**Background**

Families and first-time pilots want a small camera drone that they can carry in a bag, open by hand and fly at once. We need a foldable dual camera quadcopter: a toy with four rotors, one camera for the pilot's picture and one that looks at the ground to help it hold its place. It should look like a larger camera drone. It is flown indoors and, in calm dry weather, outdoors.

**Goals**

- Folded, it measures at most 150 x 100 x 60 mm with the battery and rotors fitted.
- It weighs 125 g ready to fly.
- It flies for 15 minutes on a charge. It runs at 3.7 V and draws about 22 W in a hover.
- The front camera sends 720p video to a phone. The pilot can tilt it in flight from 20° above the horizon to straight down.
- A child can open and fold it without tools. In a crash it should give way before it breaks.
- It senses obstacles ahead and on both sides, and carries white lights in front.

**Constraints**

- Volume is 200,000 a year.
- The user changes the battery without tools and charges it from USB, outside the aircraft.
- It stands on level ground without the camera touching, at any tilt.
- Rotor guards, supplied separately, must clip on and off.
- The maker is a toy moulder with its own board assembly. Its moulding tools take two side slides at most, and final assembly is by hand with small screwdrivers.

---

Heights are above the ground; y runs from nose to tail.

## What the brief asks of the rotors

The mass target is 125 g. My parts estimate comes to about 146 g with wire and board components, so I size the drives for 146 g. The nose is heavy, which leaves each front rotor about 41 g (0.40 N) in a hover.

## Design decisions

**1. Stack the folded arms.** Each arm is about 75 mm from hinge to rotor, and its pod reaches 11 mm further. Two arms end to end along a flank need 2 x 86 = 172 mm, over the 150 allowed. So the front arms hinge high (underside at 30 mm) and the rear arms low (6.8 mm). The rear pair folds forward first, through 118°. The front pair folds back over it through 110°. The rear blades then lie below the front arms.

**2. Large geared rotors.** Ideal hover power goes with 1/diameter, so a 60 mm rotor driven directly would need 94/60 = 1.6 times the power. I take 94 mm. When open, the front discs clear the shoulders by about 12 mm.

**3. Lay the motors down.** A standing 16 mm motor, a 3 mm gear and two 1 mm walls need a 21 mm pod. Because the arms stack, that adds 7 mm twice, and with the same clearances the folded height becomes 66 mm against 60. Lying along the arm, the motor fits a 13.6 mm pod and drives a crown wheel, 9 to 45 teeth.

- *Need:* 0.40 N through a 94 mm disc takes 1.9 W ideally, or 3.5 W at 55 % efficiency. At 9,700 rpm that is 3.5 mN m.
- *Motor:* 3.7 V at 78,000 rpm gives 0.45 mN m/A. At 2.1 A, times 5 and less losses, the rotor gets 3.8 mN m. That is only 9 % over a need that rests on the assumed 55 %, so thrust and current have to be measured. The controller's 4.7 A limit gives about 9 mN m for starting.
- *Teeth:* 9 mN m at 7.15 mm radius is 1.3 N. On a root 0.63 mm thick and 0.9 mm wide that is about 13 MPa, against roughly 60 MPa at yield for acetal; wear and fatigue beside the warm motor need a life test.
- *Bearings:* a 1.5 mm stainless shaft runs in two bronze bushes. Wheel and rotor hub bear on opposite ends of the upper bush with 0.06 mm of float, so neither thrust nor knocks use up the 0.1 mm backlash.
- *Cooling:* four slots above and four below let the rotor's wash pass the motor.

**4. Hinges that let go.** Each arm's knuckle turns on a 4.2 mm pivot, half of it moulded on each shell. A rubber ring presses the knuckle on its 7 mm seat with about 20 N. That resists tipping with 20 x 3.5 = 70 mN m, against 0.53 N x 75 mm = 40 mN m at full throttle. The ring must thus keep 40/3.5 = 11.4 N; its set with age and the spread of its 0.2 mm squeeze have still to be worked out. A plain pivot with running play would rock. An acetal leaf drops into a notch at both ends of travel. It should release at about 130 mN m, far above the rotor's 9 mN m reaction and low enough to yield in a crash.

**5. Three shells with a stepped seam.** With a level seam, either the high or the low hinge pockets would be closed slots that need slides. The seam of the main shell steps from 41.2 to 33 to 18 mm, so all four pockets open upward and the arms drop in. The belly is a separate shell, which gives access to the camera and video board.

**6. The battery is a compromise.** Fifteen minutes at 22 W is 5.5 Wh, or 1,490 mAh to empty; with 7 of 8.6 minutes usable, it takes about 1,820 mAh. At the weight of the chosen cell per mAh, that adds 25 g, not counting the power to lift them. Lift on a 3.7 V cell is 4 x 45 = 180 g, so the margin would fall from 1.23 to 1.05. I keep 850 mAh. Its 25 C rating gives 21 A against 4 x 4.7 = 18.8 A when all rotors start. Three 7 A blades per pole carry the same. The pack slides in from the tail, and a tongue under it latches. Its USB socket faces the bay's wall, so it can only be charged outside.

**7. One tilting axis.** The head looks like a three-axis gimbal but is one rigid body on two trunnions. Real extra axes would add motors and mass that the brief doesn't ask for. It turns from 30° up to 120° down. Even if all 7 g of the head sat 12 mm from the axis, it would need only 0.8 mN m; the 6 mm gear motor gives 12. A drum gripped by a rubber ring slips at about 20 mN m, which protects the gears when the head is knocked or homed on its stop. The head's farthest point is the rounded rim of its foot, √(7.8² + 13.25²) + 0.8 = 16.2 mm from the axis, which stands 18 mm up.

**8. Blades that swing.** Each polypropylene blade turns freely on a 3 mm pin. Spin throws it out, an obstacle pushes it back, and it lies along the arm when folded.

**9. Boards and wiring.** The flight board sits on a deck over the battery. The video board lies over the belly's grille, which cools it. Motor leads run inside the arm and out through the knuckle. A slit there lets them be laid in with their plug on. The camera's flex and the tilt leads pass through the right trunnion.

## Making

- **Shells, arms, covers, deck, legs, hubs, camera head, battery case:** ABS, injection moulded, mostly with 1 to 1.2 mm walls and draft. The top shell and the brow take two slides each, the battery case one, the main shell and belly none.
- **Lenses and belly inserts:** clear PC from polished tools.
- **Crown wheels, detent leaves, clutch drum:** acetal, moulded. **Pinions:** PA6, moulded. **Blades:** polypropylene, moulded.
- **Rotor shafts:** headed from stainless wire, then knurled.
- **Boards:** FR4, assembled in-house; most chips, the LEDs and the USB socket aren't drawn.
- **Bought:** four coreless motors (two of each direction), tilt motor, two cameras, three infrared sensors, cell, bushes, connectors, power switch, rubber rings and 46 tapping screws.

## Assembly and service

1. Build the lamps into the brow and screw it to the main shell.
2. Close the camera head. Fit it with the video board into the belly, add the cheek caps, and screw the belly on.
3. Place the rear detents and battery plug, then the deck with the flight board, then the front detents.
4. Build each arm: upper bush, shaft with wheel, hub, motor, cover.
5. Drop the arms into their pockets and plug in the leads.
6. Place the button, connect the flank sensors, close the top shell and drive four pivot screws from below.
7. Fit blades by direction, then hub caps. Slide in the battery.

Two screws free a rotor's blades. To reach a motor, take out the four pivot screws, lift off the top shell, unplug the arm's leads and lift it out; five more screws then open it.

## Check against the brief

The changes named below aren't yet in the model that follows, and must be made before its release. Two of them keep it from falling on someone: the new rear arm angle and the controller's early landing.

| Target | Verdict |
|---|---|
| Folded 150 x 100 x 60 mm | Met: 130 x 90 x 52 mm; about 134 long at the worst camera tilt |
| 125 g | Missed: about 146 g estimated. The ABS mouldings must lose 146 - 125 = 21 g, but at 1 to 1.2 mm their walls are thin already; how thin they can go has to be worked out and drop-tested. Question to the buyer: may the grams that they can't lose stay? |
| 15 minutes | Missed: 3.15 Wh / 22 W = 8.6 minutes to empty, about 7 usable. A cell for 15 usable needs a larger bay and stronger motors, and puts back 25 g, more than the 21 g to be saved. Question to the buyer: is that wanted, or would a second pack in the box do? |
| 3.7 V, 22 W hover | Voltage met; power to be tested |
| 720p video | Camera and port suit it; link to be tested. The downward camera is fitted; how well it holds the place, indoors and out, is to be tested |
| Tilt 20° up to straight down | Met: 30° up, 120° down |
| Folds without tools, yields in a crash | Folding met: 130 mN m / 75 mm = 1.7 N at the rotor; release torque to be tested. The arms yield only toward folding, so hits from other sides must be drop-tested |
| Obstacle sensing, front lights | Fitted; sensing range to be tested, at the sides with the rear arms at their new angle, which brings their blades close to the sensors' view |
| Battery change, USB charging | Battery change met; charging, about 3 hours at 0.3 A, to be tested |
| Camera clear of the ground | Met: about 1.8 mm at the worst tilt |
| Clip-on guards | Hooks, ribs and notch provided; fit to be tested |
| 200,000 a year, two slides at most, hand assembly | Slides met: two at most. Final assembly met: parts are laid in, plugged, screwed and, for the antennas, taped by hand, with pressing, gluing and welding done on subassemblies. Volume not shown: mould cavities and assembly time have to be worked out |

**Weak spots.** The front rotors have only 45/41 = 1.1 times their hover load on a 3.7 V cell. Their motors may reach 73 °C in air at 25 °C; the controller eases off at 80 °C, so hot days cost thrust. With heat or a low cell the nose could drop and the aircraft fall. The controller must therefore land the aircraft before either takes the thrust it hovers on. That isn't in the model yet, and its limits must be set and tested before release. An even load on the rotors is missed: the rear arms must open less far back, so that each rotor carries 146/4 = 36.5 g. That angle has to be worked out together with the stop post in the shell and the rib in the arm, which back the arm only where it stops now. The rear motor leads have about 5 mm to spare when folded. The radio antenna's length needs trimming on the first article. Bare blades can hurt a child: their tips run at 48 m/s in a hover. Toy-safety tests must cover this. Question to the buyer: should the guards come fitted?

design.py (build123d, millimetres) builds the pieces and their assembly, and ends with product, the parts list, where each made piece names the folder of its shop programs. Its other words: bodies: what moves as one, the first standing still; joins: how the copies of a body hold; joints: a tree, each at 0 in the pose drawn; after: joints that move first; holds_by: the pair that keeps a setting, or hand, or load; stops: copies that meet at the end of a range; couples: gears, screws, belts and cables; cables: drawn only; order: each copy with the way it comes from, and how far; show: about six seconds of the product at work; comes_out: pulls right out; bends: pressed aside as the other moves; limbs: a latch, tab or flap that bends as part of its piece; yearly: how many are made in a year; spec: the ratings, loads, sizes and flows of such a product; drives: what moves each axis; tools: tool points with their payload; balances: it walks, flies, swims or balances. Part 1 of 3:

FILE: design.py
"""Folding dual-camera toy quadcopter. The nose points to -y, its left side to +x."""

import math
from functools import cache

from build123d import *


# ---- Mouldings and screws
WALL, SHELL, RIB = 1.0, 1.2, 1.2  # small covers, the fuselage and battery shells, ribs
DRAFT = 1.0
PLAY, LEAD_IN = 0.2, 0.3
SIDES = (1, -1)
CUT, KEEP = Mode.SUBTRACT, Mode.INTERSECT
SMALL, LARGE = 1.4, 1.7  # tapping screws
PILOT = {SMALL: 1.1, LARGE: 1.35}
CLEAR = {SMALL: 1.6, LARGE: 1.9}
WELL = {SMALL: 3.1, LARGE: 3.6}
BOSS_D = 3.2

# ---- Fuselage
FLANK_X = 17.6
BAY_Y, TAIL_Y = -39.6, 55  # back of the camera bay, and of the shells
BELLY_Z, FLOOR_Z, WAIST_Z, EAR_Z = 4.7, 13.8, 33, 18  # underside, and the seams above it
KEEL_X, CHINE_Z = 14.3, 6.8  # the chamfer along the underside
KEEL = [(0, BELLY_Z), (12, BELLY_Z), (47, 9.2), (58, 9.2)]  # y, z: it rises toward the tail
BELLY_END_Y, TONGUE_X, TONGUE_Y = 7.5, 6.5, 15
LAMP_X, LAMP_Z, NOSE_Y, BROW_Y = 20, 41.2, -69, -56
LENS_R, LENS_BACK, REFLECTOR_R, LAMP_R, SHOULDER_R = 1.7, 3.5, 6.4, 7.4, 9.6
BRIDGE = [(-61, 38), (-61, 45), (BROW_Y, 47), (BROW_Y, 35.3)]  # y, z: the web between the lamps
SHOULDER_PLAN = [(32, BROW_Y), (32, -31.9), (17, -4.2)]
EAR_PLAN = [(14, 26), (20.3, 27), (28.3, 35.8), (29.3, 45), (20.5, 54.6), (14, 54.6)]
EAR_RIDGE = [(12, 27.4), (17, 27.8), (17.1, 37), (17.1, 44), (15.5, 50), (12, 50)]  # where its roof runs into the flank
EAR_LOW_Z, EAR_CHINE_Z, EAR_EAVE_Z, EAR_RIDGE_Z, EAR_R = 6.2, 9.2, 21.5, 35, 5
SEAM = [(-90, LAMP_Z), (-5.2, LAMP_Z), (-4.4, WAIST_Z), (24.9, WAIST_Z), (25.7, EAR_Z), (90, EAR_Z)]  # y, z
PANEL = [(-33, 36), (-31.8, 14.3), (-14, 14.3), (-4, 23.8), (27, 32.4), (27, 36)]  # y, z: raised on the flank
PANEL_H = 1.2
FLANK_RIB_Y, FLANK_RIB_Z = -18.3, 22
SCOOP_X, SCOOP_Y, SCOOP_Z = (2.7, 10.5), (16.4, 36), 7.4  # two recesses under the tail
CROWN_X = (LAMP_X, 15, 10, 0)
CROWN = [  # y, height of the widest line, heights at CROWN_X
    (-57, LAMP_Z, 50.8, 49.4, 47.4, 47), (-43, LAMP_Z, 50.2, 49.5, 48.5, 48.2), (-29, LAMP_Z, 48.8, 49, 49, 49),
    (-15, 40.6, 46.9, 48, 48.6, 49), (-1, 39, 45, 46.7, 47.6, 48.2), (13, 37, 43, 44.9, 46, 46.6),
    (27, 34.9, 40.9, 42.8, 44, 44.6), (41, 32.4, 38.4, 40.3, 41.5, 42.1), (55.5, 27.6, 33.6, 35.5, 36.6, 37.2)]
FRONT_FOOT = (12.3, (-26.5, -11.8), (-21, -13.8))  # x, y at its root, y at the floor
REAR_FOOT = (16.7, (30.5, 50), (35.8, 43))
FOOT_T = 2.2
GRILLE_PITCH, GRILLE_W, GRILLE_Y, GRILLE_RAMP = 4.5, 2.6, (-28.5, 1), 4.5
SIDE_SLOT_X, SIDE_SLOT_Y = 12.5, (-8.8, -1.2)
INSERT_AT, INSERT_Z, INSERT_R = (10.2, -30.8), 2.7, 4.8
DOWN_CAMERA_Y = 10
PORT_R, FRONT_PORT_Z, SIDE_PORT = 1.5, 42, (8.5, 36.8)  # infrared ports; y, z on the flank
FRONT_SENSOR_Y = BRIDGE[0][0] + 1.4 * WALL
BROW_SCREW, BROW_LUG_Z = (24.3, -60.6), 37.3
BUTTON_Y, BUTTON_D, BUTTON_SEAT_Z = 15, 7, 38.7

# ---- Cheeks and camera
TILT_Y, TILT_Z = -57.5, 18
CHEEK_R, CHEEK_X = 8.5, 26
CHEEK_END_Y = -36.5
CHIN = [  # y, half width, height of the chine, half width and height of the underside
    (-48.5, CHEEK_X, 12.6, 22.8, 9.5), (-45.5, 24.7, 12.1, 21.2, 9), (-42.5, 22.7, 10.1, 18.3, 7.1),
    (-39.5, 20.4, 8, 15.7, 5.3), (CHEEK_END_Y, 18.6, 7, 14.5, 4.8), (-33.5, 17.35, CHINE_Z, KEEL_X, BELLY_Z)]
BAY_PLAN = [(17.4, -80), (17.4, -46), (11.5, BAY_Y)]
CHEEK_SCREW = (22.7, -61.4)
HEAD_W, HEAD_H, HEAD_Z, HEAD_FRONT, HEAD_BACK = 17.6, 12.8, 4.7, 12, 5  # from the tilt axis
WINDOW_X, WINDOW_W, WINDOW_H, BEZEL_T = 1.8, 9.8, 8, 1.2
CAMERA_Y = 3.7 - HEAD_FRONT  # the wall that the camera module bears on
HEAD_CORE_X = -5.5  # a pocket that keeps the wall even
YOKE = [(13.4, -12.7), (14.4, -4), (12.9, -4), (12, -6.4), (9.6, -8.7)]  # x, z
YOKE_DEPTH, SOLE, SOLE_Z = 5.8, (5.8, 8.6), (-14, -12.4)  # the oval under the post: half axes, and heights
SCREEN = [(12.8, -8.9), (12.8, 7.6), (10.9, 9.6), (8, 10.6)]  # x, z: the wall behind the head, which closes the yoke
DISC_X, DISC_R, RING_X = (12.6, 14.6), 8, (15, 17.1)
DRUM_R, TRUNNION_X, DRIVEN_X = 4.1, 19.6, 18.6  # the drum hides the tilt motor; the ends of its right and left trunnion
TILT_MOTOR_X, TILT_MOTOR_D, TILT_MOTOR_L, TILT_SHAFT_D, TILT_FLATS = 17.4, 6, 21, 2, 1.4
CLUTCH_X, CLUTCH_L, CLUTCH_GAP = 19.9, 2, 0.7  # an O-ring 4 x 1, squeezed by 27 %, grips the drum with about 35 N
TILT_RANGE = [-30, 120]
LUG_TURN, LUG_ARC, LUG_L = -75, 60, 1.5  # the stop lug on the right trunnion

# ---- Arms: the rotor's axis is the origin, x points outward, z = 0 is the underside
ARM_HALF, ARM_H, ROOT_Z = 5.7, 11, 4.4
HINGE_X, HINGE_Y, KNUCKLE_R = -74.5, 6, 5.5
NECK_IN = [(-72.3, 10.7), (-62.5, ARM_HALF)]  # the edge that folds against the fuselage
NECK_OUT = [(-78, 2.2), (-66, -ARM_HALF)]
NECK_X, NECK_WALL, NECK_RIB = (-70.2, -48, -40), 2.2, 1.9  # thick walls from the knuckle through the ramp, which then run out
NECK_RIBS = [((-63.4, 0), 90, 10.2), ((-68.6, 0.3), 57, 6)]  # middle, heading, length: they back the stops
PIVOT_WEBS = [(-23, 13.2, 1.8), (36, 5.05, 3.6), (150, 5, 1.3)]  # heading, length, thickness: they tie the pivot's tube to the walls
RAMP_X, RAMP_SKEW, ELBOW_R = (-54.3, -47), 0.55, 6
SPINE_X, SPINE_HALF, SPINE_H = (-53, -48), (4.4, 3.4), 0.8  # raised along the top: where it rises, and half its width at foot and crest
POD_R, POD_H, BULGE_X, BULGE_R, BULGE_H = 9, 13.6, 2.8, 8.4, 7.8
RIM_SCREWS = [(-11.3, 6.3), (-11.3, -6.3), (9.6, 0)]
WELL_SCREWS = [(-32.5, 0, 0), (-61.3, 0.6, ROOT_Z)]
WELL_DEPTH = 1.4
VENT_X, VENT_Y, VENT_L, VENT_W = (-14.7, -21.4), 1.9, 4.2, 1.3
INLET_Y, INLET_W, INLETS = 1.8, 2.4, [(-18.5, 10), (-29.1, 3)]  # middle and length: two slots over the motor, two behind its brushes
HOOK_X, HOOK_Y, HOOK_W, HOOK_DROP = -3.2, 4.8, 2.4, 2.8  # for the optional guards
LEG_X, LEG_TURN, LEG_ROOT, LEG_TIP = 2, 65, (5.5, 3.7), (3.1, 1.9)
PIVOT_D, PIVOT_JOINT_Z = 4.2, 8  # a stub from each shell; they butt at this height
RING_T, RING_GAP = 1, 0.8  # an O-ring 4 x 1, squeezed by a fifth, presses the knuckle on its seat with about 20 N
WIRE_HOLE_R, WIRE_HOLE_TURN, WIRE_SLIT_TURN, WIRE_D = 3.8, 240, 251, 0.9  # in the top of the knuckle
FRONT = dict(hinge=(22, -26), z=30, sweep=-23, fold=110, hand=1)
REAR = dict(hinge=(23, 42), z=6.8, sweep=28, fold=118, hand=-1)
STOP_POSTS = [((20.6, -14.6), LAMP_Z), ((21, 30.4), EAR_Z), ((20.5, 51.3), EAR_Z)]  # place and top: they back the pockets' free edges
ARMS = {"front left": (FRONT, 1), "front right": (FRONT, -1), "rear left": (REAR, 1), "rear right": (REAR, -1)}
DETENT_FLAT, DETENT_DEPTH, DETENT_PRELOAD, DETENT_SPAN, DETENT_X, DETENT_H = 0.4, 0.6, 0.2, 18, -7.4, 3.5
PEG_D, DETENT_EYE, DETENT_FLANK = 1.5, 3.6, 60

# ---- Rotor drives: the motor lies over the vents, since the pod is too low for it to stand
MOTOR_D, MOTOR_L, MOTOR_SHAFT_D, MOTOR_SHAFT_L, MOTOR_X, MOTOR_Z = 8, 16, 1, 5, -10.2, 5.5
SADDLE_X = (-12.6, -24.4)
MODULE, PINION_TEETH, CROWN_TEETH, PRESSURE, SHIFT, BACKLASH = 0.3, 9, 45, 20, 0.3, 0.1
RATIO = CROWN_TEETH / PINION_TEETH
PINION_X, PINION_W = -8.8, 2.8
FACE_R, FACE_TIP, FACE_ROOT = (6.7, 7.6), 1.2, 1.83  # the crown's teeth: radii, and heights over the motor's axis
SHAFT_D, SHAFT_Z, SHAFT_L, STEP_D, COLLAR_D, COLLAR_T = 1.5, 1.2, 17, 1.3, 2.4, 0.5
BUSH_D, BUSH_L, FLANGE_D, FLANGE_T, LOW_BUSH_Z, HIGH_BUSH_Z = 3, 2, 4, 0.5, 3, POD_H - 1.9
END_FLOAT = 0.06  # wheel and hub run on the two ends of the upper bush; the hub is pressed down on a feeler of this thickness
ROTOR_R, HUB_Z, HUB_W, HUB_T, PIN_X, PIN_D, PIN_H = 47, POD_H + 0.7, 5.6, 1.2, 5.8, 3, 2.4
ROTOR_TURN = 14
BLADE_SWING = (-126, 131)  # an anticlockwise blade meets its hub there
BLADE = [  # distance from the pivot, leading and trailing edge, pitch, thickness
    (1.9, 1.6, -1.6, 0, 1.7), (3.4, 2, -2, 0, 1.6), (6.8, 3.4, -3.8, 20, 1.4), (11.7, 5.5, -7.2, 25, 1.15), (16.6, 6.5, -8.3, 23, 1.1),
    (21.5, 6.5, -8, 20, 1.05), (26.4, 6, -7.2, 17, 1), (31.3, 5.2, -6.2, 15, 0.95), (36.2, 3.8, -5.2, 13, 0.9),
    (ROTOR_R - PIN_X, 0.7, -3.5, 12, 0.85)]
NOSE_R, TRAIL_Z = 0.35, -0.5  # the trailing edge lies in one plane, so that a lagging blade clears the pod
TRAIL_T, TRAIL_BEVEL, TRAIL_LAND = 0.85, 0.6, 0.4  # the thinnest wall that fills, bevelled to the edge

# ---- Inside the fuselage
PACK_X, PACK_Y, PACK_Z = 14.5, (-12, 60.5), (15.2, 29.2)
CELL, CELL_Y = (25, 46.5, 10), 12  # at the tail, against the weight of the nose
LATCH_X, LATCH_Y, BARB_Y, BARB_Z, PAD_Y = 5, (25, 28.2), (43, 46), 9.1, 50  # y: the block that the tongue springs from
LATCH_Z = (10.5, 13.3, 11.9)  # the tongue's underside, and its top at the root and at the tip
PLUG_W, PLUG_H, PLUG_Z, PLUG_L, SOCKET_L = 16, 4, 26.2, 5, 6  # blade battery connector, pitch 2.5
PLUG_WAYS, PLUG_PITCH, PLUG_EAR, PLUG_EAR_T, EAR_BACK = 6, 2.5, 1.5, 1.2, (1.5, 1.3)  # the ears of plug and socket, so far from the mating face
DECK_X, DECK_Y, DECK_Z, DECK_SCREW = 16.1, (-37, 53.3), 29.4, (7.5, -21.5)
DECK_RIB_X, DECK_RIB_END, DECK_RIB_H = 14.7, 0, 4  # along each edge, from the front detent's posts back to the shell's rib and tab
RAIL_X, GUIDE_Y, GUIDE_H, PACK_NOSE = (11.1, 12.5), 23, 3, (1, 0.5)  # rails under the pack, guides beside it, and the chamfers that lead it in
BOARD_T = 0.8
FLIGHT_X, FLIGHT_Y, FLIGHT_Z, FLIGHT_SCREWS = 14.5, (-15, 37), 32.9, [(11.8, -1.5), (11.8, 24)]
VIDEO_X, VIDEO_Y, VIDEO_Z, VIDEO_SCREWS = 15.2, (-31, 6.6), 8.5, [(12.6, -18), (12.6, 4)]
BELLY_SEAT_Z = VIDEO_Z + BOARD_T + 1.4
CHARGE_X, CHARGE_Y, CHARGE_Z, CHARGE_PEG, CHARGE_LAMP = 13.1, (-3.2, 7.2), 24.4, (5.8, 2), (-10.5, 0)
LAMP_BOARD_R, LAMP_BOARD_Y = 4.8, -64.4
GATE_RIB_R = (4.4, 5.5)  # on the reflector's back: it takes the gate beside the lamp board, clear of the flange's fit
TAB_Y = (1.5, 20)
BAROMETER_AT = (-5.5, 22.5)


# ---- Features that the mouldings share
def lean(depth, draft=DRAFT):
    return abs(depth) * math.tan(math.radians(draft))


def polar(r, angle, about=(0, 0)):
    return about[0] + r * math.cos(math.radians(angle)), about[1] + r * math.sin(math.radians(angle))


def rect(x0, x1, y0, y1):
    return [(x0, y0), (x1, y0), (x1, y1), (x0, y1)]


def centred(x, y, w, h):
    return rect(x - w / 2, x + w / 2, y - h / 2, y + h / 2)


def sided(points, side):
    return [(side * x, y) for x, y in points]


def whole(half):
    return [*half, *sided(half, -1)[::-1]]


def both(points):
    return [(side * x, y) for x, y in points for side in SIDES]


def inset(points, by):
    """The outline with every edge moved inward."""
    sense = math.copysign(1, sum(a[0] * b[1] - a[1] * b[0] for a, b in zip(points, [*points[1:], points[0]])))
    moved = []
    for a, b, c in zip([points[-1], *points], points, [*points[1:], points[0]]):
        m, n = (Vector(p[1] - q[1], q[0] - p[0]).normalized() * sense for p, q in ((a, b), (b, c)))
        corner = Vector(*b) + (m + n) * (by / (1 + m.dot(n)))
        moved.append((corner.X, corner.Y))
    return moved


def sketch(points, at=0.0, r=0.0, on=Plane.XY, corners=()):
    """r rounds the corners of these numbers, or all."""
    with BuildSketch(on.offset(at)) as drawn:
        Polygon(*points, align=None)
        if r > 0:
            fillet([drawn.vertices().sort_by_distance(points[k])[0] for k in corners] or drawn.vertices(), r)
    return drawn.sketch.face()


def oval(half_axes, z, by=0.0, turn=0):
    with BuildSketch(Plane.XY.offset(z)) as drawn:
        Ellipse(half_axes[0] - by, half_axes[1] - by, rotation=turn)
    return drawn.sketch.face()


def pad(points, z0, z1, r=0.0, draft=DRAFT, on=Plane.XY, mode=Mode.ADD):
    """The outline at z0, drawn to z1 and narrowing by the draft; r rounds its corners."""
    by = lean(z1 - z0, draft)
    if by:
        loft([sketch(points, z0, r, on), sketch(inset(points, by), z1, r and r - by, on)], ruled=True, mode=mode)
    else:
        extrude(sketch(points, z0, r, on), z1 - z0, dir=on.z_dir, mode=mode)


def post(at, d, z0, z1, draft=DRAFT, on=Plane.XY, mode=Mode.ADD):
    """A round boss or hole of diameter d at z0, narrowing toward z1."""
    base = Plane(on.from_local_coords((*at, z0)), on.x_dir, on.z_dir * math.copysign(1, z1 - z0))
    length, up = abs(z1 - z0), (Align.CENTER, Align.CENTER, Align.MIN)
    with Locations(base):
        if draft:
            Cone(d / 2, d / 2 - lean(length, draft), length, align=up, mode=mode)
        else:
            Cylinder(d / 2, length, align=up, mode=mode)


def stud(at, d, z0, z1, r):
    """A post whose end at z1 is rounded."""
    with BuildPart() as rounded:
        post(at, d, z0, z1)
        fillet(rounded.edges().filter_by(GeomType.CIRCLE).sort_by(Axis.Z)[-1 if z1 > z0 else 0], r)
    add(rounded.part)


def hole(at, d, z0, z1, on=Plane.XY):
    post(at, d, z0, z1, 0, on, CUT)


def lead_in(at, d, mouth, way):
    """The chamfer at a bore's mouth; way is 1 if the bore runs upward from it."""
    post(at, d + 2 * LEAD_IN, mouth, mouth + way * 1.5 * LEAD_IN, 45, mode=CUT)


def turned(points, on=Plane.XY, mode=Mode.ADD, arc=360):
    """A profile of (radius, height), revolved about the plane's normal."""
    revolve(sketch(points, on=Plane(on.origin, on.x_dir, -on.y_dir)), Axis(on.origin, on.z_dir), arc, mode=mode)


def across(profile, mode=Mode.ADD):
    """A side profile of (y, z) through the whole width."""
    pad(profile, -100, 100, draft=0, on=Plane.YZ, mode=mode)


def along(rows, ruled=True, mode=Mode.ADD):
    """A loft through (y, outline of x and z)."""
    loft([sketch(points, -y, on=Plane.XZ) for y, points in rows], ruled=ruled, mode=mode)


def foot(x, root, tip, top):
    """A fin with rounded corners, whose sides flare into the underside."""
    flank = [(FOOT_T / 2 - 0.2, -1), (FOOT_T / 2, top - 1.4), (FOOT_T / 2 + 0.2, top - 0.6), (FOOT_T / 2 + 0.7, top)]
    with BuildPart() as fin:
        extrude(sketch([(root[0], top), (tip[0], 0), (tip[1], 0), (root[1], top)], x, 1.5, Plane.YZ, (1, 2)), FOOT_T, both=True)
        pad([(x + u, z) for u, z in whole(flank)], -100, 100, draft=0, on=Plane.XZ, mode=KEEP)
    add(fin.part)


def port(at, face, on, mode=CUT):
    """An infrared port with the ring groove round it, in a wall whose outside lies at face."""
    post(at, 2 * PORT_R, face - 1.6, face + 0.5, 0, on, mode)
    turned(rect(2.2, 2.7, face - 0.3, face + 0.5), Plane(on.from_local_coords(at), on.x_dir, on.z_dir), mode)


# ---- Where the arms stand
def hand_of(arm, side):
    return arm["hand"] * side


def arm_place(arm, side):
    x, y = arm["hinge"]
    heading = arm["sweep"] if side > 0 else 180 - arm["sweep"]
    return Location((side * x, y, arm["z"]), (0, 0, heading)) * Pos(-HINGE_X, -hand_of(arm, side) * HINGE_Y, 0)


def pocket(arm):
    """What a left arm's neck sweeps in plan; the two edges are its stops."""
    def laid(points, turn):
        spots = [Vector(x - HINGE_X, y - HINGE_Y).rotate(Axis.Z, turn) for x, y in points]
        spots = [Vector(p.X, p.Y * arm["hand"]).rotate(Axis.Z, arm["sweep"]) + Vector(*arm["hinge"]) for p in spots]
        return [(p.X, p.Y) for p in spots]

    reach = RAMP_X[0]
    edges = laid([*NECK_OUT, (reach, -ARM_HALF)], 0) + laid([(reach + 8, HINGE_Y)], arm["fold"] / 2) + laid([(reach, ARM_HALF), *NECK_IN[::-1]], arm["fold"])
    return inset(edges, -0.02)


def pocket_floor(arm):
    return arm["z"] + ROOT_Z - PLAY


def pivot_seat(arm):
    return pocket_floor(arm) - 0.8


def pivot_stub(arm, root):
    """One shell's half of the pivot, from that height of the arm to the joint."""
    joint = arm["z"] + PIVOT_JOINT_Z
    neck = joint + math.copysign(0.25, root - PIVOT_JOINT_Z)
    tip = PIVOT_D / 2 - lean(neck - arm["z"] - root, 0.7)
    turned([(0, arm["z"] + root), (PIVOT_D / 2, arm["z"] + root), (tip, neck), (tip - 0.2, joint), (0, joint)], Plane((*arm["hinge"], 0)))


def detent_z(arm):
    return arm["z"] + ROOT_Z + (WALL if arm is FRONT else PLAY)


def detent_vee(r):
    """The detent's nose, and the notch that takes it, with a flat at radius r."""
    half, run = DETENT_FLAT / 2, 1.2
    wide = half + run / math.tan(math.radians(DETENT_FLANK))
    return [(r, -half), (r + run, -wide), (r + run, wide), (r, half)]


def detent_pegs(arm, side):
    x, y = arm["hinge"]
    return [(side * (x + DETENT_X), y + end * DETENT_SPAN / 2) for end in SIDES]


# ---- Fuselage skins. t is the depth under the outer face: 0 the skin, WALL or SHELL the room inside
def above_seam():
    return [*SEAM, (90, 90), (-90, 90)]


def belly_plan():
    return whole([(30, -80), (30, BELLY_END_Y), (TONGUE_X + 1, BELLY_END_Y), (TONGUE_X, TONGUE_Y)])


def waist_plan(z, t, way):
    """The flanks and the tail at height z; they are widest at the waist seam, for the shell above (way 1) or below it (-1)."""
    by = t + way * lean(1) * (z - WAIST_Z)
    tail = TAIL_Y - t - way * lean(1) * (z - EAR_Z)
    return rect(by - FLANK_X, FLANK_X - by, BAY_Y + t - lean(1) * (z - FLOOR_Z) * (way < 0), tail)


def ear_plan(by, inner):
    """The bulge round a rear hinge, its outer edges moved in by one amount and its inner edge by another."""
    root = EAR_PLAN[0][0]
    return [(x + 1.2 * inner if x == root else u, v) for (x, _), (u, v) in zip(EAR_PLAN, inset(EAR_PLAN, by))]


@cache
def hull(t):
    top = LAMP_Z + 1 + t
    with BuildPart() as shoulders:
        for side in SIDES:
            post((side * LAMP_X, LAMP_Z), 2 * (SHOULDER_R - t), -BROW_Y + 2, 0, 0, Plane.XZ)
        roof = BRIDGE[-1][1] + t
        pad([(BROW_Y - 2, roof), (BAY_Y - 5 + t / 2, roof), (BAY_Y + 1.5 + t / 2, roof - 6.5), (BAY_Y + 1.5 + t / 2, top), (BROW_Y - 2, top)], -15.5 + t, 15.5 - t, draft=0, on=Plane.YZ)
        pad(inset(whole(SHOULDER_PLAN), t - lean(top - LAMP_Z)), top, 20, mode=KEEP)
    with BuildPart() as skin:
        loft([sketch(waist_plan(z, t, -1), z) for z in (0, top)], ruled=True)
        along([(y if y else -60, whole([(KEEL_X - t / 3, z + t), (KEEL_X + 14.5 - t / 3, z + t + 10.5), (30, 60)])) for y, z in KEEL], mode=KEEP)
        pad(inset(belly_plan(), -t - 0.25), 0, FLOOR_Z + t, mode=CUT)
        for side in SIDES:
            pad(inset(sided(rect(*SCOOP_X, *SCOOP_Y), side), -t), 0, SCOOP_Z + t, draft=3, mode=CUT)
            levels = ((3 + t / 2, EAR_LOW_Z + t), (t + lean(EAR_Z - EAR_CHINE_Z), EAR_CHINE_Z + t / 2), (t - lean(1 + t), EAR_Z + 1 + t))
            loft([sketch(sided(ear_plan(by, t + lean(1) * (EAR_Z - z)), side), z, EAR_R - by, corners=(2, 3)) for by, z in levels], ruled=True)
        add(shoulders.part)
    return skin.part


@cache
def canopy(t):
    def section(y, base, *heights):
        rise, r = heights[0] - base - 1.1 * t, SHOULDER_R - t
        half = [(LAMP_X + r * math.cos(a), base + rise * math.sin(a)) for a in map(math.radians, (1, 20, 40, 65))]
        half += [(x, z - 1.1 * t) for x, z in zip(CROWN_X, heights)]
        points = [*half, *sided(half[:-1], -1)[::-1]]
        with BuildSketch(Plane.XZ.offset(-y)) as drawn:
            with BuildLine():
                Spline(*points)
                Polyline(points[-1], (points[-1][0], 0), (points[0][0], 0), points[0])
            make_face()
        return drawn.sketch.face()

    low = EAR_Z - 1 - t
    with BuildPart() as plan:
        loft([sketch(waist_plan(z, t, 1), z) for z in (low, 60)], ruled=True)
        pad(inset(whole(SHOULDER_PLAN), t - lean(1 + t)), LAMP_Z - 1 - t, 60)
    with BuildPart() as skin:
        loft([section(*row) for row in CROWN])
        add(plan.part, mode=KEEP)
        for side in SIDES:
            ear, ridge = sided(EAR_PLAN, side), sided(EAR_RIDGE, side)
            levels = ((inset(ear, t - lean(1 + t)), low), (inset(ear, t + lean(EAR_EAVE_Z - EAR_Z)), EAR_EAVE_Z - t / 2), (inset(ridge, t * 1.1), EAR_RIDGE_Z - t / 2))
            loft([sketch(*level, EAR_R - t, corners=(2, 3)) for level in levels], ruled=True)
    return skin.part


def tub_section(half, chine, keel, low, t=0.0, top=TILT_Z + 1):
    side = lambda z: half - t - lean(1) * (TILT_Z - z)
    return whole([(keel - t * 0.42, low + t), (side(chine), chine + t * 0.42), (side(top), top)])


def cheek_nose(t):
    """The round front of both cheeks, below the tilt axis."""
    _, half, chine, keel, low = CHIN[0]
    revolve(sketch(tub_section(half, chine, keel, low, t, TILT_Z), -TILT_Y, on=Plane.XZ), Axis((0, TILT_Y, TILT_Z), (-1, 0, 0)), 90)


def camera_bay(t):
    pad(inset(whole(BAY_PLAN), -t - lean(TILT_Z)), 0, TILT_Z + 4, 5 + t, mode=CUT)


def main_shell_seat(mode=CUT):
    """The room that the main shell takes from the belly and the cheek caps."""
    pad(rect(-FLANK_X - PLAY, FLANK_X + PLAY, BAY_Y - 0.3, 40), FLOOR_Z, 40, draft=0, mode=mode)
    pad(rect(-40, 40, CHEEK_END_Y, 40), FLOOR_Z, 40, draft=0, mode=mode)
    pad(rect(-13.4, 13.4, BAY_Y - 4, 40), FLOOR_Z, 40, draft=0, mode=mode)


@cache
def tub(t):
    with BuildPart() as skin:
        cheek_nose(t)
        along([(y, tub_section(*CHIN[0][1:], t)) for y in (TILT_Y, CHIN[0][0])])
        along([(y, tub_section(*row, t * (1.15 if CHIN[0][0] < y < CHEEK_END_Y else 1))) for y, *row in CHIN], ruled=False)
        along([(y, tub_section(*CHIN[-1][1:], t)) for y in (CHIN[-1][0], TONGUE_Y + 40 * t)])
        camera_bay(t)
    return skin.part


@cache
def cheek(t):
    """The cheek's upper half, drawn upside down."""
    with BuildPart() as skin:
        cheek_nose(t)
        _, half, chine, keel, low = CHIN[0]
        along([(y, tub_section(half, chine, keel, low, t)) for y in (TILT_Y, CHIN[0][0])])
        along([(y, tub_section(x, chine, x - half + keel, low, t)) for y, x, *_ in CHIN], ruled=False)
        camera_bay(t)
        pad(rect(0, -40, -80, 0), 0, 40, draft=0, mode=CUT)
    return skin.part.mirror(Plane.XY.offset(TILT_Z))


def lamp_plane(side):
    return Plane((side * LAMP_X, 0, LAMP_Z), (1, 0, 0), (0, 1, 0))


@cache
def brow_skin(t):
    """The two lamp barrels and the web between them; they run on past the seam."""
    end = BROW_Y + 3 + t
    radius = lambda y: LAMP_R - t + (SHOULDER_R - LAMP_R) * (y - NOSE_Y) / (BROW_Y - NOSE_Y)
    (face, low), (_, high), (back, top), (_, under) = BRIDGE
    run = (end - back) / (back - face)
    web = inset([(face + 0.3 * t, low), (face + 0.3 * t, high), (end, top + run * (top - high)), (end, under + run * (under - low))], 1.1 * t)
    with BuildPart() as skin:
        pad([*web[:2], (end, web[2][1]), (end, web[3][1])], -LAMP_X, LAMP_X, draft=0, on=Plane.YZ)
        if not t:
            fillet(skin.edges().filter_by(Axis.X).group_by(Axis.Y)[0], 0.9)
        for side in SIDES:
            start = NOSE_Y + 2.3 * t
            turned([(0, start), (radius(start), start), (radius(end), end), (0, end)], lamp_plane(side))
        if not t:
            fillet([e for e in skin.edges() if 8 < abs(e.center().X) < 15 and face - 0.1 < e.center().Y < end - 0.5 and e.geom_type not in (GeomType.LINE, GeomType.CIRCLE)], 3)
            fillet(skin.edges().filter_by(GeomType.CIRCLE).group_by(Axis.Y)[0], 0.35)
    return skin.part


# ---- Fuselage
def plug_seat(way, play, mode=Mode.ADD):
    """The room for the battery's plug (way -1) or socket (1), open upward; the ears lie in grooves, which take push and pull."""
    middle = PACK_Y[0] + way * (EAR_BACK[way > 0] + PLUG_EAR_T / 2)
    for plan in (centred(0, PACK_Y[0], PLUG_W + play, 2 * SOCKET_L), centred(0, middle, PLUG_W + 2 * PLUG_EAR + 0.6, PLUG_EAR_T + play)):
        pad(plan, PLUG_Z - PLUG_H / 2, DECK_Z + 1, draft=-0.5, mode=mode)


@cache
def make_main_shell():
    with BuildPart() as panels:
        for side in SIDES:
            loft([sketch(inset(PANEL, by), side * x, on=Plane.YZ) for x, by in ((FLANK_X - 0.9, -0.7), (FLANK_X + PANEL_H + 0.3, 1.3))], ruled=True)
        pad(rect(-FLANK_X - PANEL_H, FLANK_X + PANEL_H, -32.6, 40), WAIST_Z, FLOOR_Z + 0.1, mode=KEEP)
        for side in SIDES:
            stud((side * (FLANK_X + 0.5), FLANK_RIB_Y), 3.4, WAIST_Z, FLANK_RIB_Z - 0.4, 0.9)
            pad(sided(rect(FLANK_X - 0.5, FLANK_X + PANEL_H + 0.15, -9, -4), side), LAMP_Z, WAIST_Z - 0.5)  # no ledge under the shoulder
    with BuildPart() as pivots:  # the seats that the knuckles stand on
        for arm in (FRONT, REAR):
            post(arm["hinge"], 7.2, pocket_floor(arm) - 6, arm["z"] + ROOT_Z)
        for x, y in detent_pegs(REAR, 1):  # seats for the detent springs' eyes, and ribs that back them
            pad(rect(RAIL_X[1] - 0.5, x + DETENT_EYE / 2, y - 0.9, y + 0.9), EAR_LOW_Z, detent_z(REAR), draft=0.5)
            pad(rect(RAIL_X[1] - 0.5, x - DETENT_EYE / 2, y - 0.9, y + 0.9), EAR_LOW_Z, detent_z(REAR) + DETENT_H - 0.4, draft=0.5)
        for y in (-7, 8, 22):  # ribs that guide the battery and carry the deck
            pad(rect(PACK_X + PLAY, FLANK_X + 0.5, y - 0.7, y + 0.7), BELLY_Z, DECK_Z, draft=0.5)
        pad(rect(*RAIL_X, 6, TAIL_Y - SHELL / 2), BELLY_Z, PACK_Z[0] - PLAY, draft=0.5)
        add(hull(WALL / 2), mode=KEEP)
    with BuildPart() as stops:
        for at, top in STOP_POSTS:
            post(at, 4, top - 12, top)
        add(hull(WALL / 2), mode=KEEP)
        add(main_shell_notches(), mode=CUT)
    with BuildPart() as fittings:
        add([pivots.part, stops.part])
        for arm in (FRONT, REAR):
            pivot_stub(arm, ROOT_Z)
        foot(*REAR_FOOT, EAR_LOW_Z + 0.2)
        for at in detent_pegs(REAR, 1):
            post(at, PEG_D, detent_z(REAR), detent_z(REAR) + DETENT_H, 0.7)
        pad(centred(BROW_SCREW[0], BROW_SCREW[1] + 1.8, 3.4, 7), LAMP_Z, BROW_LUG_Z, 1.2)  # reaches into the brow
        post(DECK_SCREW, 3.8, FLOOR_Z + 0.5, DECK_Z)
        for at in VIDEO_SCREWS:  # wells for the screws into the belly
            post(at, 5.6, FLOOR_Z + 0.5, VIDEO_Z + BOARD_T)
        home, floor = PACK_Y[0], FLOOR_Z + 0.5
        pad([(home - 1, floor), (home + 9, floor), (home + 9, PACK_Z[0] - PLAY), (home + 6, PACK_Z[0]), (home - 1, PACK_Z[0])], *RAIL_X, draft=0, on=Plane.YZ)  # lifts the pack to its plug
        pad(rect(PLUG_W / 2 + 0.1, PLUG_W / 2 + PLUG_EAR + 0.2, home - PLUG_L - 0.5, home - 1), floor, DECK_Z, draft=0.5)  # takes an ear of the plug
        mirror(about=Plane.YZ)
        pad(rect(-11, 11, PACK_Y[0] - 1.5, PACK_Y[0]), FLOOR_Z + 0.5, DECK_Z, draft=0.5)  # the battery stops on this bulkhead
    with BuildPart() as holes:
        for arm in (FRONT, REAR):
            floor = pocket_floor(arm)
            post(arm["hinge"], WELL[LARGE] + 0.15, floor - 6, pivot_seat(arm))
            post(arm["hinge"], CLEAR[LARGE], floor - 6, arm["z"] + PIVOT_JOINT_Z, 0)
        post(BROW_SCREW, PILOT[SMALL], BROW_LUG_Z, LAMP_Z, 0)
        post(DECK_SCREW, PILOT[SMALL], DECK_Z - 5, DECK_Z, 0)
        for at in VIDEO_SCREWS:
            post(at, WELL[SMALL] + 0.2, FLOOR_Z + 2, BELLY_SEAT_Z)
            post(at, CLEAR[SMALL], VIDEO_Z, FLOOR_Z, 0)
        mirror(about=Plane.YZ)
        plug_seat(-1, PLAY)
        extrude(sketch(rect(-4, 4, BARB_Y[0] - 4, BARB_Y[1] + 0.1), 5, 3.5, corners=(0, 1)), 7, dir=(0, 0, 1))  # the latch catches here
        pad(rect(4.5, 14, -37.5, -33), FLOOR_Z - 1, FLOOR_Z + 2, 1.5, 0)  # way for the video lead
    with BuildPart() as shell:
        add(hull(0))
        add(panels.part)
        add(hull(SHELL), mode=CUT)
        across(above_seam(), CUT)
        add(main_shell_notches(), mode=CUT)
        add(fittings.part)
        add(holes.part, mode=CUT)
    return shell.part


@cache
def main_shell_notches():
    with BuildPart() as notches:
        for arm in (FRONT, REAR):
            pad(pocket(arm), pocket_floor(arm), pocket_floor(arm) + 12, draft=-0.6)
        pad(centred(16, BROW_Y, 4, 4), LAMP_Z + 1, LAMP_Z - 3)  # ways for the brow's leads
        mirror(about=Plane.YZ)
        pad(centred(0, BROW_Y, 4, 4), LAMP_Z + 1, LAMP_Z - 3)
        pad(rect(-PACK_X - 0.4, PACK_X + 0.4, TAIL_Y - 3, 70), EAR_Z + 1, PACK_Z[0] - PLAY)  # the battery's way in
        pad(rect(-LATCH_X - 0.5, LATCH_X + 0.5, PAD_Y - 0.5, 70), EAR_Z + 1, 5)
    return notches.part


def crown_z(y):
    """Height of the back on the centre line."""
    a, b = next(pair for pair in zip(CROWN, CROWN[1:]) if pair[1][0] >= y)
    return a[-1] + (b[-1] - a[-1]) * (y - a[0]) / (b[0] - a[0])


@cache
def make_top_shell():
    with BuildPart() as fittings:
        for arm in (FRONT, REAR):  # the pivots' posts and their gussets
            (x, y), low = arm["hinge"], arm["z"] + ARM_H + RING_GAP
            post((x, y), 6.4, low + 12, low)
            for plan in (centred(x, y + 6.5 * arm["hand"], 1.5, 13), centred(x + 5, y, 10, 1.5)):
                pad(plan, low + 12, low + 1, draft=0.55)
        for y in TAB_Y:  # tabs that locate the shells and hold the deck down
            pad(rect(14.8, FLANK_X - 0.45, y - 0.8, y + 0.8), 50, WAIST_Z + 0.1, draft=0.5)
        for x, y in detent_pegs(FRONT, 1):  # ribs that keep the detent springs on their pegs and back their eyes
            back, low = x - DETENT_EYE / 2, detent_z(FRONT) + 1
            pad(centred(x, y, 4.8, 1.8), 50, detent_z(FRONT) + DETENT_H + 0.1, draft=0.55)
            pad(rect(back - 2.3, back + 0.05, y - 0.9, y + 0.9), 50, low, draft=0.55)
            pad([(back - 0.5, low), (back + 0.1, low), (back + 0.1, low + 1)], -y - 1, -y + 1, draft=0, on=Plane.XZ, mode=CUT)
        keepers, low = [centred(x + 1.8, y, 3, 1.8) for x, y in detent_pegs(REAR, 1)], detent_z(REAR) + DETENT_H + 0.1
        for plan in keepers:
            pad(plan, 50, low, draft=0.55)
        pad(centred(RAIL_X[1], DECK_Y[1] - 0.5, 1.5, 4), 50, DECK_Z + WALL, draft=0.55)  # holds the deck's tail down
        add(canopy(WALL / 2), mode=KEEP)
        for plan in keepers:
            pad(inset(plan, lean(50 - EAR_Z, 0.55)), EAR_Z, low, draft=0.55)
        for arm in (FRONT, REAR):
            pivot_stub(arm, ARM_H + RING_GAP)
            post(arm["hinge"], PILOT[LARGE] + 0.05, arm["z"] + PIVOT_JOINT_Z, arm["z"] + PIVOT_JOINT_Z + 8, 0.6, mode=CUT)
        for y in TAB_Y:
            pad(rect(15, FLANK_X - SHELL - 0.15, y - RIB / 2, y + RIB / 2), WAIST_Z + 0.2, DECK_Z + WALL, draft=0)
        mirror(about=Plane.YZ)
    with BuildPart() as openings:
        port(SIDE_PORT, FLANK_X - lean(SIDE_PORT[1] - WAIST_Z), Plane.YZ, Mode.ADD)
        mirror(about=Plane.YZ)
        add(battery_gate())
        button_bore(Mode.ADD)
        for x in (-4.5, 0, 4.5):  # vents over the flight board
            pad(centred(x, -8, 1.4, 12), 44, 55, draft=0)
    with BuildPart() as collar:  # guides the button and seats its flange
        post((0, BUTTON_Y), BUTTON_D + 3, 50, BUTTON_SEAT_Z)
        add(canopy(WALL / 2), mode=KEEP)
    with BuildPart() as shell:
        add(canopy(0))
        add(canopy(SHELL), mode=CUT)
        across(above_seam(), KEEP)
        add([fittings.part, collar.part])
        add(openings.part, mode=CUT)
    return shell.part


def button_bore(mode):
    post((0, BUTTON_Y), BUTTON_D + PLAY, BUTTON_SEAT_Z, 50, 0.6, mode=mode)


def battery_gate():
    with BuildPart() as gate:
        pad(rect(-PACK_X - 0.5, PACK_X + 0.5, TAIL_Y - 6, 70), EAR_Z - 1, PACK_Z[1] + PLAY)
    return gate.part


def trunnion_bearing(end, mode):
    """For the trunnion that ends at this x."""
    post((TILT_Y, TILT_Z), 2 * DRUM_R + 0.3, math.copysign(16, end), end + math.copysign(PLAY, end), 0, Plane.YZ, mode)


def clutch_seat(way, skin):
    """One half of the grooved saddle in the left cheek, above (way 1) or below the axis (-1), that squeezes the clutch's ring"""
    r = PIVOT_D / 2 + CLUTCH_GAP
    with BuildPart() as saddle:
        pad(rect(DRIVEN_X - 0.7, CLUTCH_X + 1.4, TILT_Y - r - RIB, TILT_Y + r + RIB), TILT_Z + way * CHEEK_R, TILT_Z, draft=0.55)
        pad(rect(CLUTCH_X, CHEEK_SCREW[0], CHEEK_SCREW[1] - 0.6, CHEEK_SCREW[1] + 1.2), TILT_Z + way * CHEEK_R, TILT_Z, draft=0.55)  # ties it to the screw's boss
        add(skin, mode=KEEP)
        groove = [(0, 3), (r - 0.3, 3), (r - 0.3, 0.8), (r, 0.6)]
        turned([(u, CLUTCH_X + v) for u, v in (*groove, *((u, -v) for u, v in groove[::-1]))], Plane((0, TILT_Y, TILT_Z), z_dir=(1, 0, 0)), CUT)
    return saddle.part


def tilt_stop(side, way):
    """A rib in the right cheek, above (way 1) or below the axis (-1), that the trunnion's lug meets"""
    face = TILT_Y - DRUM_R * math.sin(math.radians(TILT_RANGE[1] + LUG_TURN + LUG_ARC - 90))
    pad(sided(rect(TRUNNION_X - 1.6, TRUNNION_X + 2.4, face - RIB - 0.1, face + 0.03), side), TILT_Z + way * (CHEEK_R - 0.7), TILT_Z + way * 2.8, draft=0.55)


@cache
def make_belly():
    with BuildPart() as fittings:
        post(CHEEK_SCREW, BOSS_D + 0.8, 9, TILT_Z)
        add(tub(WALL / 2), mode=KEEP)
        foot(*FRONT_FOOT, BELLY_Z + 0.2)
        for at in VIDEO_SCREWS:
            post(at, BOSS_D, BELLY_Z + 0.6, VIDEO_Z)
        mirror(about=Plane.YZ)
        end, half, inside = GRILLE_Y[1], 2 * GRILLE_PITCH + GRILLE_W / 2 + 0.5, BELLY_Z + WALL
        pad([(end, inside), (end + GRILLE_RAMP, inside), (end, inside + 0.9)], -half, half, draft=0, on=Plane.YZ)  # keeps the wall even over the ramps
    with BuildPart() as openings:
        post(INSERT_AT, 2 * INSERT_R, INSERT_Z, INSERT_Z + 1.2, 0)
        post(INSERT_AT, 2 * INSERT_R - 1.6, INSERT_Z, BELLY_Z + 2, 0)
        for y in SIDE_SLOT_Y:
            pad(centred(SIDE_SLOT_X, y, 1.2, 4.2), BELLY_Z - 0.5, BELLY_Z + 2, 0.5, 0)
        for at in VIDEO_SCREWS:
            post(at, PILOT[SMALL], VIDEO_Z - 3.3, VIDEO_Z, 0)
        post(CHEEK_SCREW, PILOT[SMALL], TILT_Z - 3.8, TILT_Z, 0)
        mirror(about=Plane.YZ)
        for end in (DRIVEN_X, -TRUNNION_X):
            trunnion_bearing(end, Mode.ADD)
        for k in range(-2, 3):
            start = GRILLE_Y[0] + (0, 3, 5)[abs(k)]
            sides, end = (k * GRILLE_PITCH - GRILLE_W / 2, k * GRILLE_PITCH + GRILLE_W / 2), GRILLE_Y[1]
            extrude(sketch(rect(*sides, start, end), BELLY_Z, 0.8, corners=(0, 1)), 2, dir=(0, 0, 1))
            pad([(end, BELLY_Z), (end + GRILLE_RAMP, BELLY_Z), (end, BELLY_Z + 0.9)], *sides, draft=0, on=Plane.YZ)  # the slot runs out in a ramp
        pad(centred(0, DOWN_CAMERA_Y + 1, 4.4, 6.6), BELLY_Z - 1, BELLY_Z + 0.3, 1.8, 0)  # a recess round the lens and a dummy window
        pad(centred(0, DOWN_CAMERA_Y + 2.7, 2.6, 1.2), BELLY_Z - 1, BELLY_Z + 0.3, 0.3, 0, mode=CUT)
        post((0, DOWN_CAMERA_Y), 2.8, BELLY_Z - 1, BELLY_Z + 2, 0)
    with BuildPart() as belly:
        add(tub(0))
        for at in both([INSERT_AT]):
            stud(at, 2 * INSERT_R + 2.8, CHINE_Z + 1.6, INSERT_Z, 0.7)
        add(tub(WALL), mode=CUT)
        pad(inset(belly_plan(), 0.1), 0, TILT_Z, draft=0, mode=KEEP)
        pad(rect(-12, 12, BELLY_END_Y - 0.1, 30), BELLY_Z + WALL, 30, draft=0, mode=CUT)
        main_shell_seat()
        add([fittings.part, clutch_seat(-1, tub(WALL / 2))])
        tilt_stop(-1, -1)
        add(openings.part, mode=CUT)
    return belly.part


@cache
def make_cheek_cap(side):
    with BuildPart() as tower:
        post(CHEEK_SCREW, WELL[SMALL] + 2.4, TILT_Z + CHEEK_R, TILT_Z)
        pad(rect(12, 15.2, BAY_Y - 5, BAY_Y), TILT_Z + CHEEK_R, TILT_Z)  # closes the inner wall's end
        add(cheek(WALL / 2), mode=KEEP)
    with BuildPart() as cap:
        add(cheek(0))
        add(cheek(SHELL), mode=CUT)
        pad(rect(0, 40, -80, 0), TILT_Z, 0, draft=0, mode=CUT)
        add(tower.part)
        if side < 0:
            tilt_stop(1, 1)
        else:
            add(clutch_seat(1, cheek(WALL / 2)))
        main_shell_seat()
        post(CHEEK_SCREW, WELL[SMALL] + 0.2, TILT_Z + CHEEK_R, TILT_Z + 1.2, 0.5, mode=CUT)
        mouth = Plane((*CHEEK_SCREW, 0), x_dir=(1, -1.3, 0))
        pad(rect(0, 6, -WELL[SMALL] / 2, WELL[SMALL] / 2), TILT_Z + CHEEK_R, TILT_Z + 4, on=mouth, mode=CUT)  # no feather edge at the well
        hole(CHEEK_SCREW, CLEAR[SMALL], TILT_Z, TILT_Z + 2)
        trunnion_bearing(DRIVEN_X if side > 0 else TRUNNION_X, CUT)
        if side < 0:
            mirror(about=Plane.YZ, mode=Mode.REPLACE)
    return cap.part


def lamp_opening(side):
    back = LAMP_BOARD_Y + BOARD_T + PLAY
    turned([(0, NOSE_Y), (REFLECTOR_R + 0.05, NOSE_Y), (REFLECTOR_R + 0.05, NOSE_Y + 1.1), (5.7, NOSE_Y + 1.1), (5.5, back), (0, back)], lamp_plane(side), CUT)


def brow_well(side, low, mode):
    at = (side * BROW_SCREW[0], BROW_SCREW[1])
    post(at, WELL[SMALL] + 0.1, low, BROW_LUG_Z - WALL, 0, mode=mode)
    post(at, CLEAR[SMALL], low, BROW_LUG_Z, 0, mode=mode)


@cache
def make_brow():
    x, y = BROW_SCREW
    with BuildPart() as seats:
        for side in SIDES:
            pad(sided(rect(x - 2.8, x + 6, 25, BROW_LUG_Z + lean(y - NOSE_Y - 1, 0.6)), side), -NOSE_Y - 1, -BROW_Y - 1, on=Plane.XZ, draft=0.6)
        add(brow_skin(WALL / 2), mode=KEEP)
    with BuildPart() as brow:
        add(brow_skin(0))
        add(brow_skin(WALL), mode=CUT)
        add(seats.part)
        pad(rect(-40, 40, BROW_Y - 0.1, -40), 20, 60, draft=0, mode=CUT)
        for side in SIDES:
            lamp_opening(side)
            brow_well(side, 30, CUT)
            face = -BRIDGE[0][0]
            groove = [(2.5, -0.2), (5.1, -0.2), (5.1, -1), (5.5, -1), (5.5, 0.2), (2.5, 0.2)]
            pad([(side * u, FRONT_PORT_Z + v) for u, v in groove], face - 0.2, face + 1, draft=0, on=Plane.XZ, mode=CUT)
        port((0, FRONT_PORT_Z), face, Plane.XZ)
    return brow.part


@cache
def make_reflector():
    """Depths run from the nose; the lamp board sits on the ring at its back."""
    steps = [(2.5 + 0.8 * k + run, 2.4 - 0.7 * k - rise) for k in range(3) for run, rise in ((0, 0), (0.1, 0.5))]
    back, groove = LAMP_BOARD_Y - NOSE_Y, [(5.5, 0), (5.6, 0.15), (5.8, 0.15), (5.9, 0)]
    with BuildPart() as reflector:
        turned([(LENS_R + 0.05, 2.4), *steps, (4.9, 0.3), (5, 0), *groove, (REFLECTOR_R, 0), (REFLECTOR_R, 1.1), (5.55, 1.1), (4.8, 2.6), (4.7, back), (3.5, back), (3.4, 3.6), (LENS_R + 0.05, 3.6)])
        pad(rect(*GATE_RIB_R, -RIB / 2, RIB / 2), WALL, back, draft=0.55)
    return reflector.part


@cache
def make_headlight_lens():
    with BuildPart() as lens:
        post((0, 0), 2 * LENS_R, LENS_BACK, LENS_BACK - 2.2, 0)
        fillet(lens.edges().sort_by(Axis.Z)[0], 1.1)
    return lens.part


@cache
def make_belly_insert():
    with BuildPart() as insert:
        turned([(0, 0.55), (2, 0.45), (3.2, 0.25), (3.4, 0), (INSERT_R - PLAY / 2, 0), (INSERT_R - PLAY / 2, 1.2), (3.9, 1.2), (3.8, 1.6), (0, 1.6)])
    return insert.part

@cache
def make_deck():
    (front, back), (run, rise), inner = DECK_Y, PACK_NOSE, PACK_X + PLAY
    with BuildPart() as deck:  # the battery's roof, from its plug to the gate
        pad(rect(-DECK_X, DECK_X, front, GUIDE_Y), DECK_Z, DECK_Z + WALL, 1.5, 0)
        pad(rect(-inner - WALL, inner + WALL, 0, back), DECK_Z, DECK_Z + WALL, draft=0)
        for half, span in ((5, (front - 2, -18)), (9, (-8, 20)), (10, (28, 48))):  # the leads lie in the first window, which is open
            pad(rect(-half, half, *span), DECK_Z, DECK_Z + WALL, 1.5, 0, mode=CUT)
        pad([(back - run, DECK_Z), (back, DECK_Z), (back, DECK_Z + rise)], -inner, inner, draft=0, on=Plane.YZ, mode=CUT)
        pad(centred(0, PACK_Y[0] - PLUG_L / 2, PLUG_W - 2, RIB), DECK_Z, PLUG_Z + PLUG_H / 2 + 0.1, draft=0)  # keeps the plug in its grooves
        for side in SIDES:
            guide = [(inner, GUIDE_Y), (inner + WALL, GUIDE_Y), (inner + WALL, back), (inner + WALL / 2, back), (inner, back - run)]
            pad(sided(guide, side), DECK_Z, DECK_Z - GUIDE_H, draft=0.6)
            hole((side * DECK_SCREW[0], DECK_SCREW[1]), CLEAR[SMALL], DECK_Z, DECK_Z + WALL)
            for x, y in FLIGHT_SCREWS:
                post((side * x, y), BOSS_D, DECK_Z + WALL, FLIGHT_Z)
                hole((side * x, y), PILOT[SMALL], DECK_Z, FLIGHT_Z)
            for at in detent_pegs(FRONT, side):
                post(at, 2.8, DECK_Z + WALL, detent_z(FRONT))
                post(at, PEG_D, detent_z(FRONT), detent_z(FRONT) + DETENT_H, 0.7)
            rib = rect(DECK_RIB_X, DECK_RIB_X + RIB, FRONT["hinge"][1] - DETENT_SPAN / 2, DECK_RIB_END)
            pad(sided(rib, side), DECK_Z + WALL, DECK_Z + WALL + DECK_RIB_H, draft=0.55)  # takes the detent's drag as the arm is folded
    return deck.part


@cache
def make_detent():
    """A leaf on two pegs, its nose in a notch of the knuckle; the hinge's axis is the origin.

    It presses with 7 N and lets go at about 130 mN m, so that an arm folds in a crash before it breaks; a rotor's reaction is 4 mN m, or 9 as it starts.
    """
    tip = DETENT_DEPTH + DETENT_PRELOAD - KNUCKLE_R  # drawn unbent, so the nose lies in the knuckle by its preload
    with BuildPart() as detent:
        with BuildSketch():
            with Locations((-KNUCKLE_R - 0.7, 0)):
                Rectangle(WALL, DETENT_SPAN)
            Polygon(*sided(detent_vee(-tip), -1)[::-1], align=None)
            with Locations((DETENT_X, DETENT_SPAN / 2), (DETENT_X, -DETENT_SPAN / 2)):
                Rectangle(DETENT_EYE, DETENT_EYE)
                Rectangle(PEG_D + PLAY / 4, PEG_D + PLAY / 4, mode=CUT)  # square on a round peg, so that a tight one still goes on
        extrude(amount=DETENT_H)
        pad([(tip, DETENT_H - 1), (tip, DETENT_H), (tip - 0.55, DETENT_H)], -2, 2, draft=0, on=Plane.XZ, mode=CUT)  # lead-in for the arm
    return detent.part


SWITCH_H, SWITCH_TRAVEL, PLUNGER_D = 4.3, 0.25, 3.5
PLUNGER_Z = FLIGHT_Z + BOARD_T + SWITCH_H
BUTTON_FLANGE, BUTTON_TOP = BUTTON_SEAT_Z - 0.1 - PLUNGER_Z, round(crown_z(BUTTON_Y + BUTTON_D / 2) - PLUNGER_Z, 1)  # nowhere proud of the back


@cache
def make_power_button():
    """z = 0 is the floor of the socket that sits on the switch's plunger."""
    r, top, rim = BUTTON_D / 2, BUTTON_TOP, BUTTON_FLANGE - WALL
    neck = r - lean(top - BUTTON_FLANGE, 0.6)
    with BuildPart() as button:
        turned([(0, rim), (r + 0.9, rim), (r + 0.9, BUTTON_FLANGE), (r, BUTTON_FLANGE), (neck, top - LEAD_IN), (neck - LEAD_IN, top), (0, top)])
        hole((0, 0), PLUNGER_D + PLAY, rim, 0)
        post((0, 0), PLUNGER_D - 0.9, 0, top - SHELL, mode=CUT)
    return button.part


# ---- Gimbal: the tilt axis is its x axis
def gimbal_plane(side):
    """Its parting plane; the normal points to the front (1) or the back (-1)."""
    return Plane((0, 0, 0), (side, 0, 0), (0, -side, 0))


@cache
def gimbal_skin(side, t):
    on, start = gimbal_plane(side), -t
    stems = [(4.2, -5.9, 0, 8.7 if side > 0 else 4.6), (3.8, YOKE[0][1] - 0.5, -2, 8.3 if side > 0 else 4.2)]
    with BuildPart() as skin:
        depth = HEAD_FRONT - BEZEL_T + 0.4 if side > 0 else HEAD_BACK  # a low rim round the bezel
        pad(centred(0, HEAD_Z, HEAD_W - 2.3 * t, HEAD_H - 2.3 * t), start, depth - t * (depth + CAMERA_Y if side > 0 else 1.2), 3.2 - t, on=on)
        if not t:
            fillet(skin.faces().sort_by(Axis((0, 0, 0), on.z_dir))[-1].edges(), 0.5 if side > 0 else 1.5)
        for half, low, high, reach in stems[1:2] if t else stems:  # collar and post
            with BuildPart(mode=Mode.PRIVATE) as stem:
                pad(rect(t - half, half - t, low + t, high + 3 * t), start, reach, on=on)
                pad(rect(t - half - 0.01, half + 0.01 - t, side * 6, side * (t - reach)), -20, 20, half - t - 0.05, 0, mode=KEEP)
            add(stem.part)
        if t:
            pad(whole([(YOKE[0][0] - 1.2 - t, YOKE[0][1] + 1.2 * t), (YOKE[0][0] - 1.2 - t, YOKE[-1][1] - 1.2 * t)]), start, YOKE_DEPTH - t, on=on)
        else:
            with BuildPart(mode=Mode.PRIVATE) as yoke:
                pad(whole(YOKE), 0, YOKE_DEPTH, on=on)
                if side > 0:
                    fillet(yoke.faces().sort_by(Axis.Y)[0].edges(), 0.4)
                else:
                    pad(centred(0, -5, 2 * YOKE[1][0] + 0.4, 2 * YOKE_DEPTH + 10.2), -20, 20, 4.5, 0, mode=KEEP)
                    pad(whole(SCREEN), 0, RIB, on=on)
            with BuildPart(mode=Mode.PRIVATE) as sole:
                extrude(oval(SOLE, SOLE_Z[0] - 0.05), 3)
                fillet(sole.edges().sort_by(Axis.Z)[0], 0.8)
                pad(rect(-10, 10, *SOLE_Z), 0, 10, on=on, mode=KEEP)
            add([yoke.part, sole.part])
            with BuildPart(mode=Mode.PRIVATE) as discs:
                turned([(0, -TRUNNION_X), (DRUM_R, 0.12 - TRUNNION_X), (DRUM_R, DRIVEN_X - 0.12), (0, DRIVEN_X)], Plane.YZ)
                for s in SIDES:
                    inner, outer = (s * x for x in DISC_X)
                    turned([(0, inner), (DISC_R, inner + s * 0.15), (DISC_R, outer - s * 0.15), (0, outer)], Plane.YZ)
                pad(centred(0, 0, 60, 60), 0, 20, draft=0, on=on, mode=KEEP)
            add(discs.part)
    return skin.part


@cache
def make_gimbal(side):
    on = gimbal_plane(side)
    with BuildPart() as half:
        add(gimbal_skin(side, 0))
        add(gimbal_skin(side, WALL), mode=CUT)
        if side < 0:
            turned(rect(TILT_MOTOR_D / 2, DRUM_R, -TRUNNION_X - LUG_L, 0.5 - TRUNNION_X), Plane((0, 0, 0), (0, *polar(1, LUG_TURN)), (1, 0, 0)), arc=LUG_ARC)
        hole((0, 0), TILT_MOTOR_D, -TRUNNION_X, TILT_MOTOR_X, Plane.YZ)
        hole((0, 0), TILT_SHAFT_D + 0.5, 0, DRIVEN_X, Plane.YZ)
        if side > 0:
            pad(centred(0, HEAD_Z, HEAD_W - 1.7, HEAD_H - 1.7), HEAD_FRONT, HEAD_FRONT - BEZEL_T, 2.4, 0, on, CUT)  # the bezel's seat
            for k in range(4):  # the stepped hood
                pad(centred(WINDOW_X, HEAD_Z, WINDOW_W - 0.6 * k, WINDOW_H - 0.6 * k), HEAD_FRONT, HEAD_FRONT - BEZEL_T - 0.35 * (k + 1), 1.5 - 0.2 * k, 0, on, CUT)
            hole((WINDOW_X, HEAD_Z), 5.4, 6, HEAD_FRONT, on)
            pad(centred(HEAD_CORE_X, HEAD_Z, 2.4, 5), -CAMERA_Y - 0.1, HEAD_FRONT - BEZEL_T - 1.1, 0.6, 0, on, CUT)
        for at in ((6.6, 9), (-6.6, 9)):  # pegs that locate the halves
            post(at, 3.4, 0.2 - CAMERA_Y if side > 0 else HEAD_BACK - 1, 0, 0.7, on)
            if side > 0:
                hole(at, 1.25, 0, 2.4, on)
            else:
                post(at, 1.2, 0, -2, 0, on)
    return half.part


@cache
def make_bezel():
    with BuildPart() as bezel:
        with BuildSketch():
            RectangleRounded(HEAD_W - 1.8, HEAD_H - 1.8, 2.35)
            with Locations((WINDOW_X, 0)):
                RectangleRounded(WINDOW_W, WINDOW_H, 1.5, mode=CUT)
        extrude(amount=BEZEL_T)
    return bezel.part


@cache
def make_clutch_drum():
    """On the flats of the tilt motor's shaft. It slips in its greased ring at about 20 mN m, before the gears are hurt."""
    with BuildPart() as drum:
        post((0, 0), PIVOT_D, 0, CLUTCH_L, 0)
        chamfer(drum.edges().sort_by(Axis.Z)[-1], LEAD_IN)
        with BuildSketch():
            Circle(TILT_SHAFT_D / 2)
            Rectangle(TILT_SHAFT_D, TILT_FLATS - 0.04, mode=KEEP)
        extrude(amount=CLUTCH_L, mode=CUT)
    return drum.part


@cache
def make_cheek_ring():
    with BuildPart() as ring:
        with BuildSketch():
            Circle(DISC_R)
            Circle(DRUM_R + PLAY / 2, mode=CUT)
        extrude(amount=RING_X[1] - RING_X[0])
        post((0, 0), 2 * DRUM_R + 2.4, 0, DISC_X[1] - RING_X[0] + 0.05, 0)
        hole((0, 0), 2 * DRUM_R + PLAY, -1, 1)
    return ring.part


# ---- Arms, drawn with the hinge at +y and mirrored for the other hand
def beam_plan():
    return [*NECK_OUT, (-10, -ARM_HALF), (-4.6, -7.4), (-4.6, 7.4), (-10, ARM_HALF), *NECK_IN[::-1]]


def beam_section(by, z):
    return sketch(inset(beam_plan(), by), z, ELBOW_R - by, corners=(1,))


def under(z, mode):
    """All that lies below the arm's underside raised by z: the root is thinner, and a skewed ramp leads up to it."""
    high, low = (x + z * 0.28 for x in RAMP_X)
    profile = [(-140, ROOT_Z + z), (high, ROOT_Z + z), (low, z), (80, z), (80, -40), (-140, -40)]
    along([(y, [(x + RAMP_SKEW * y, h) for x, h in profile]) for y in (-40, 40)], mode=mode)
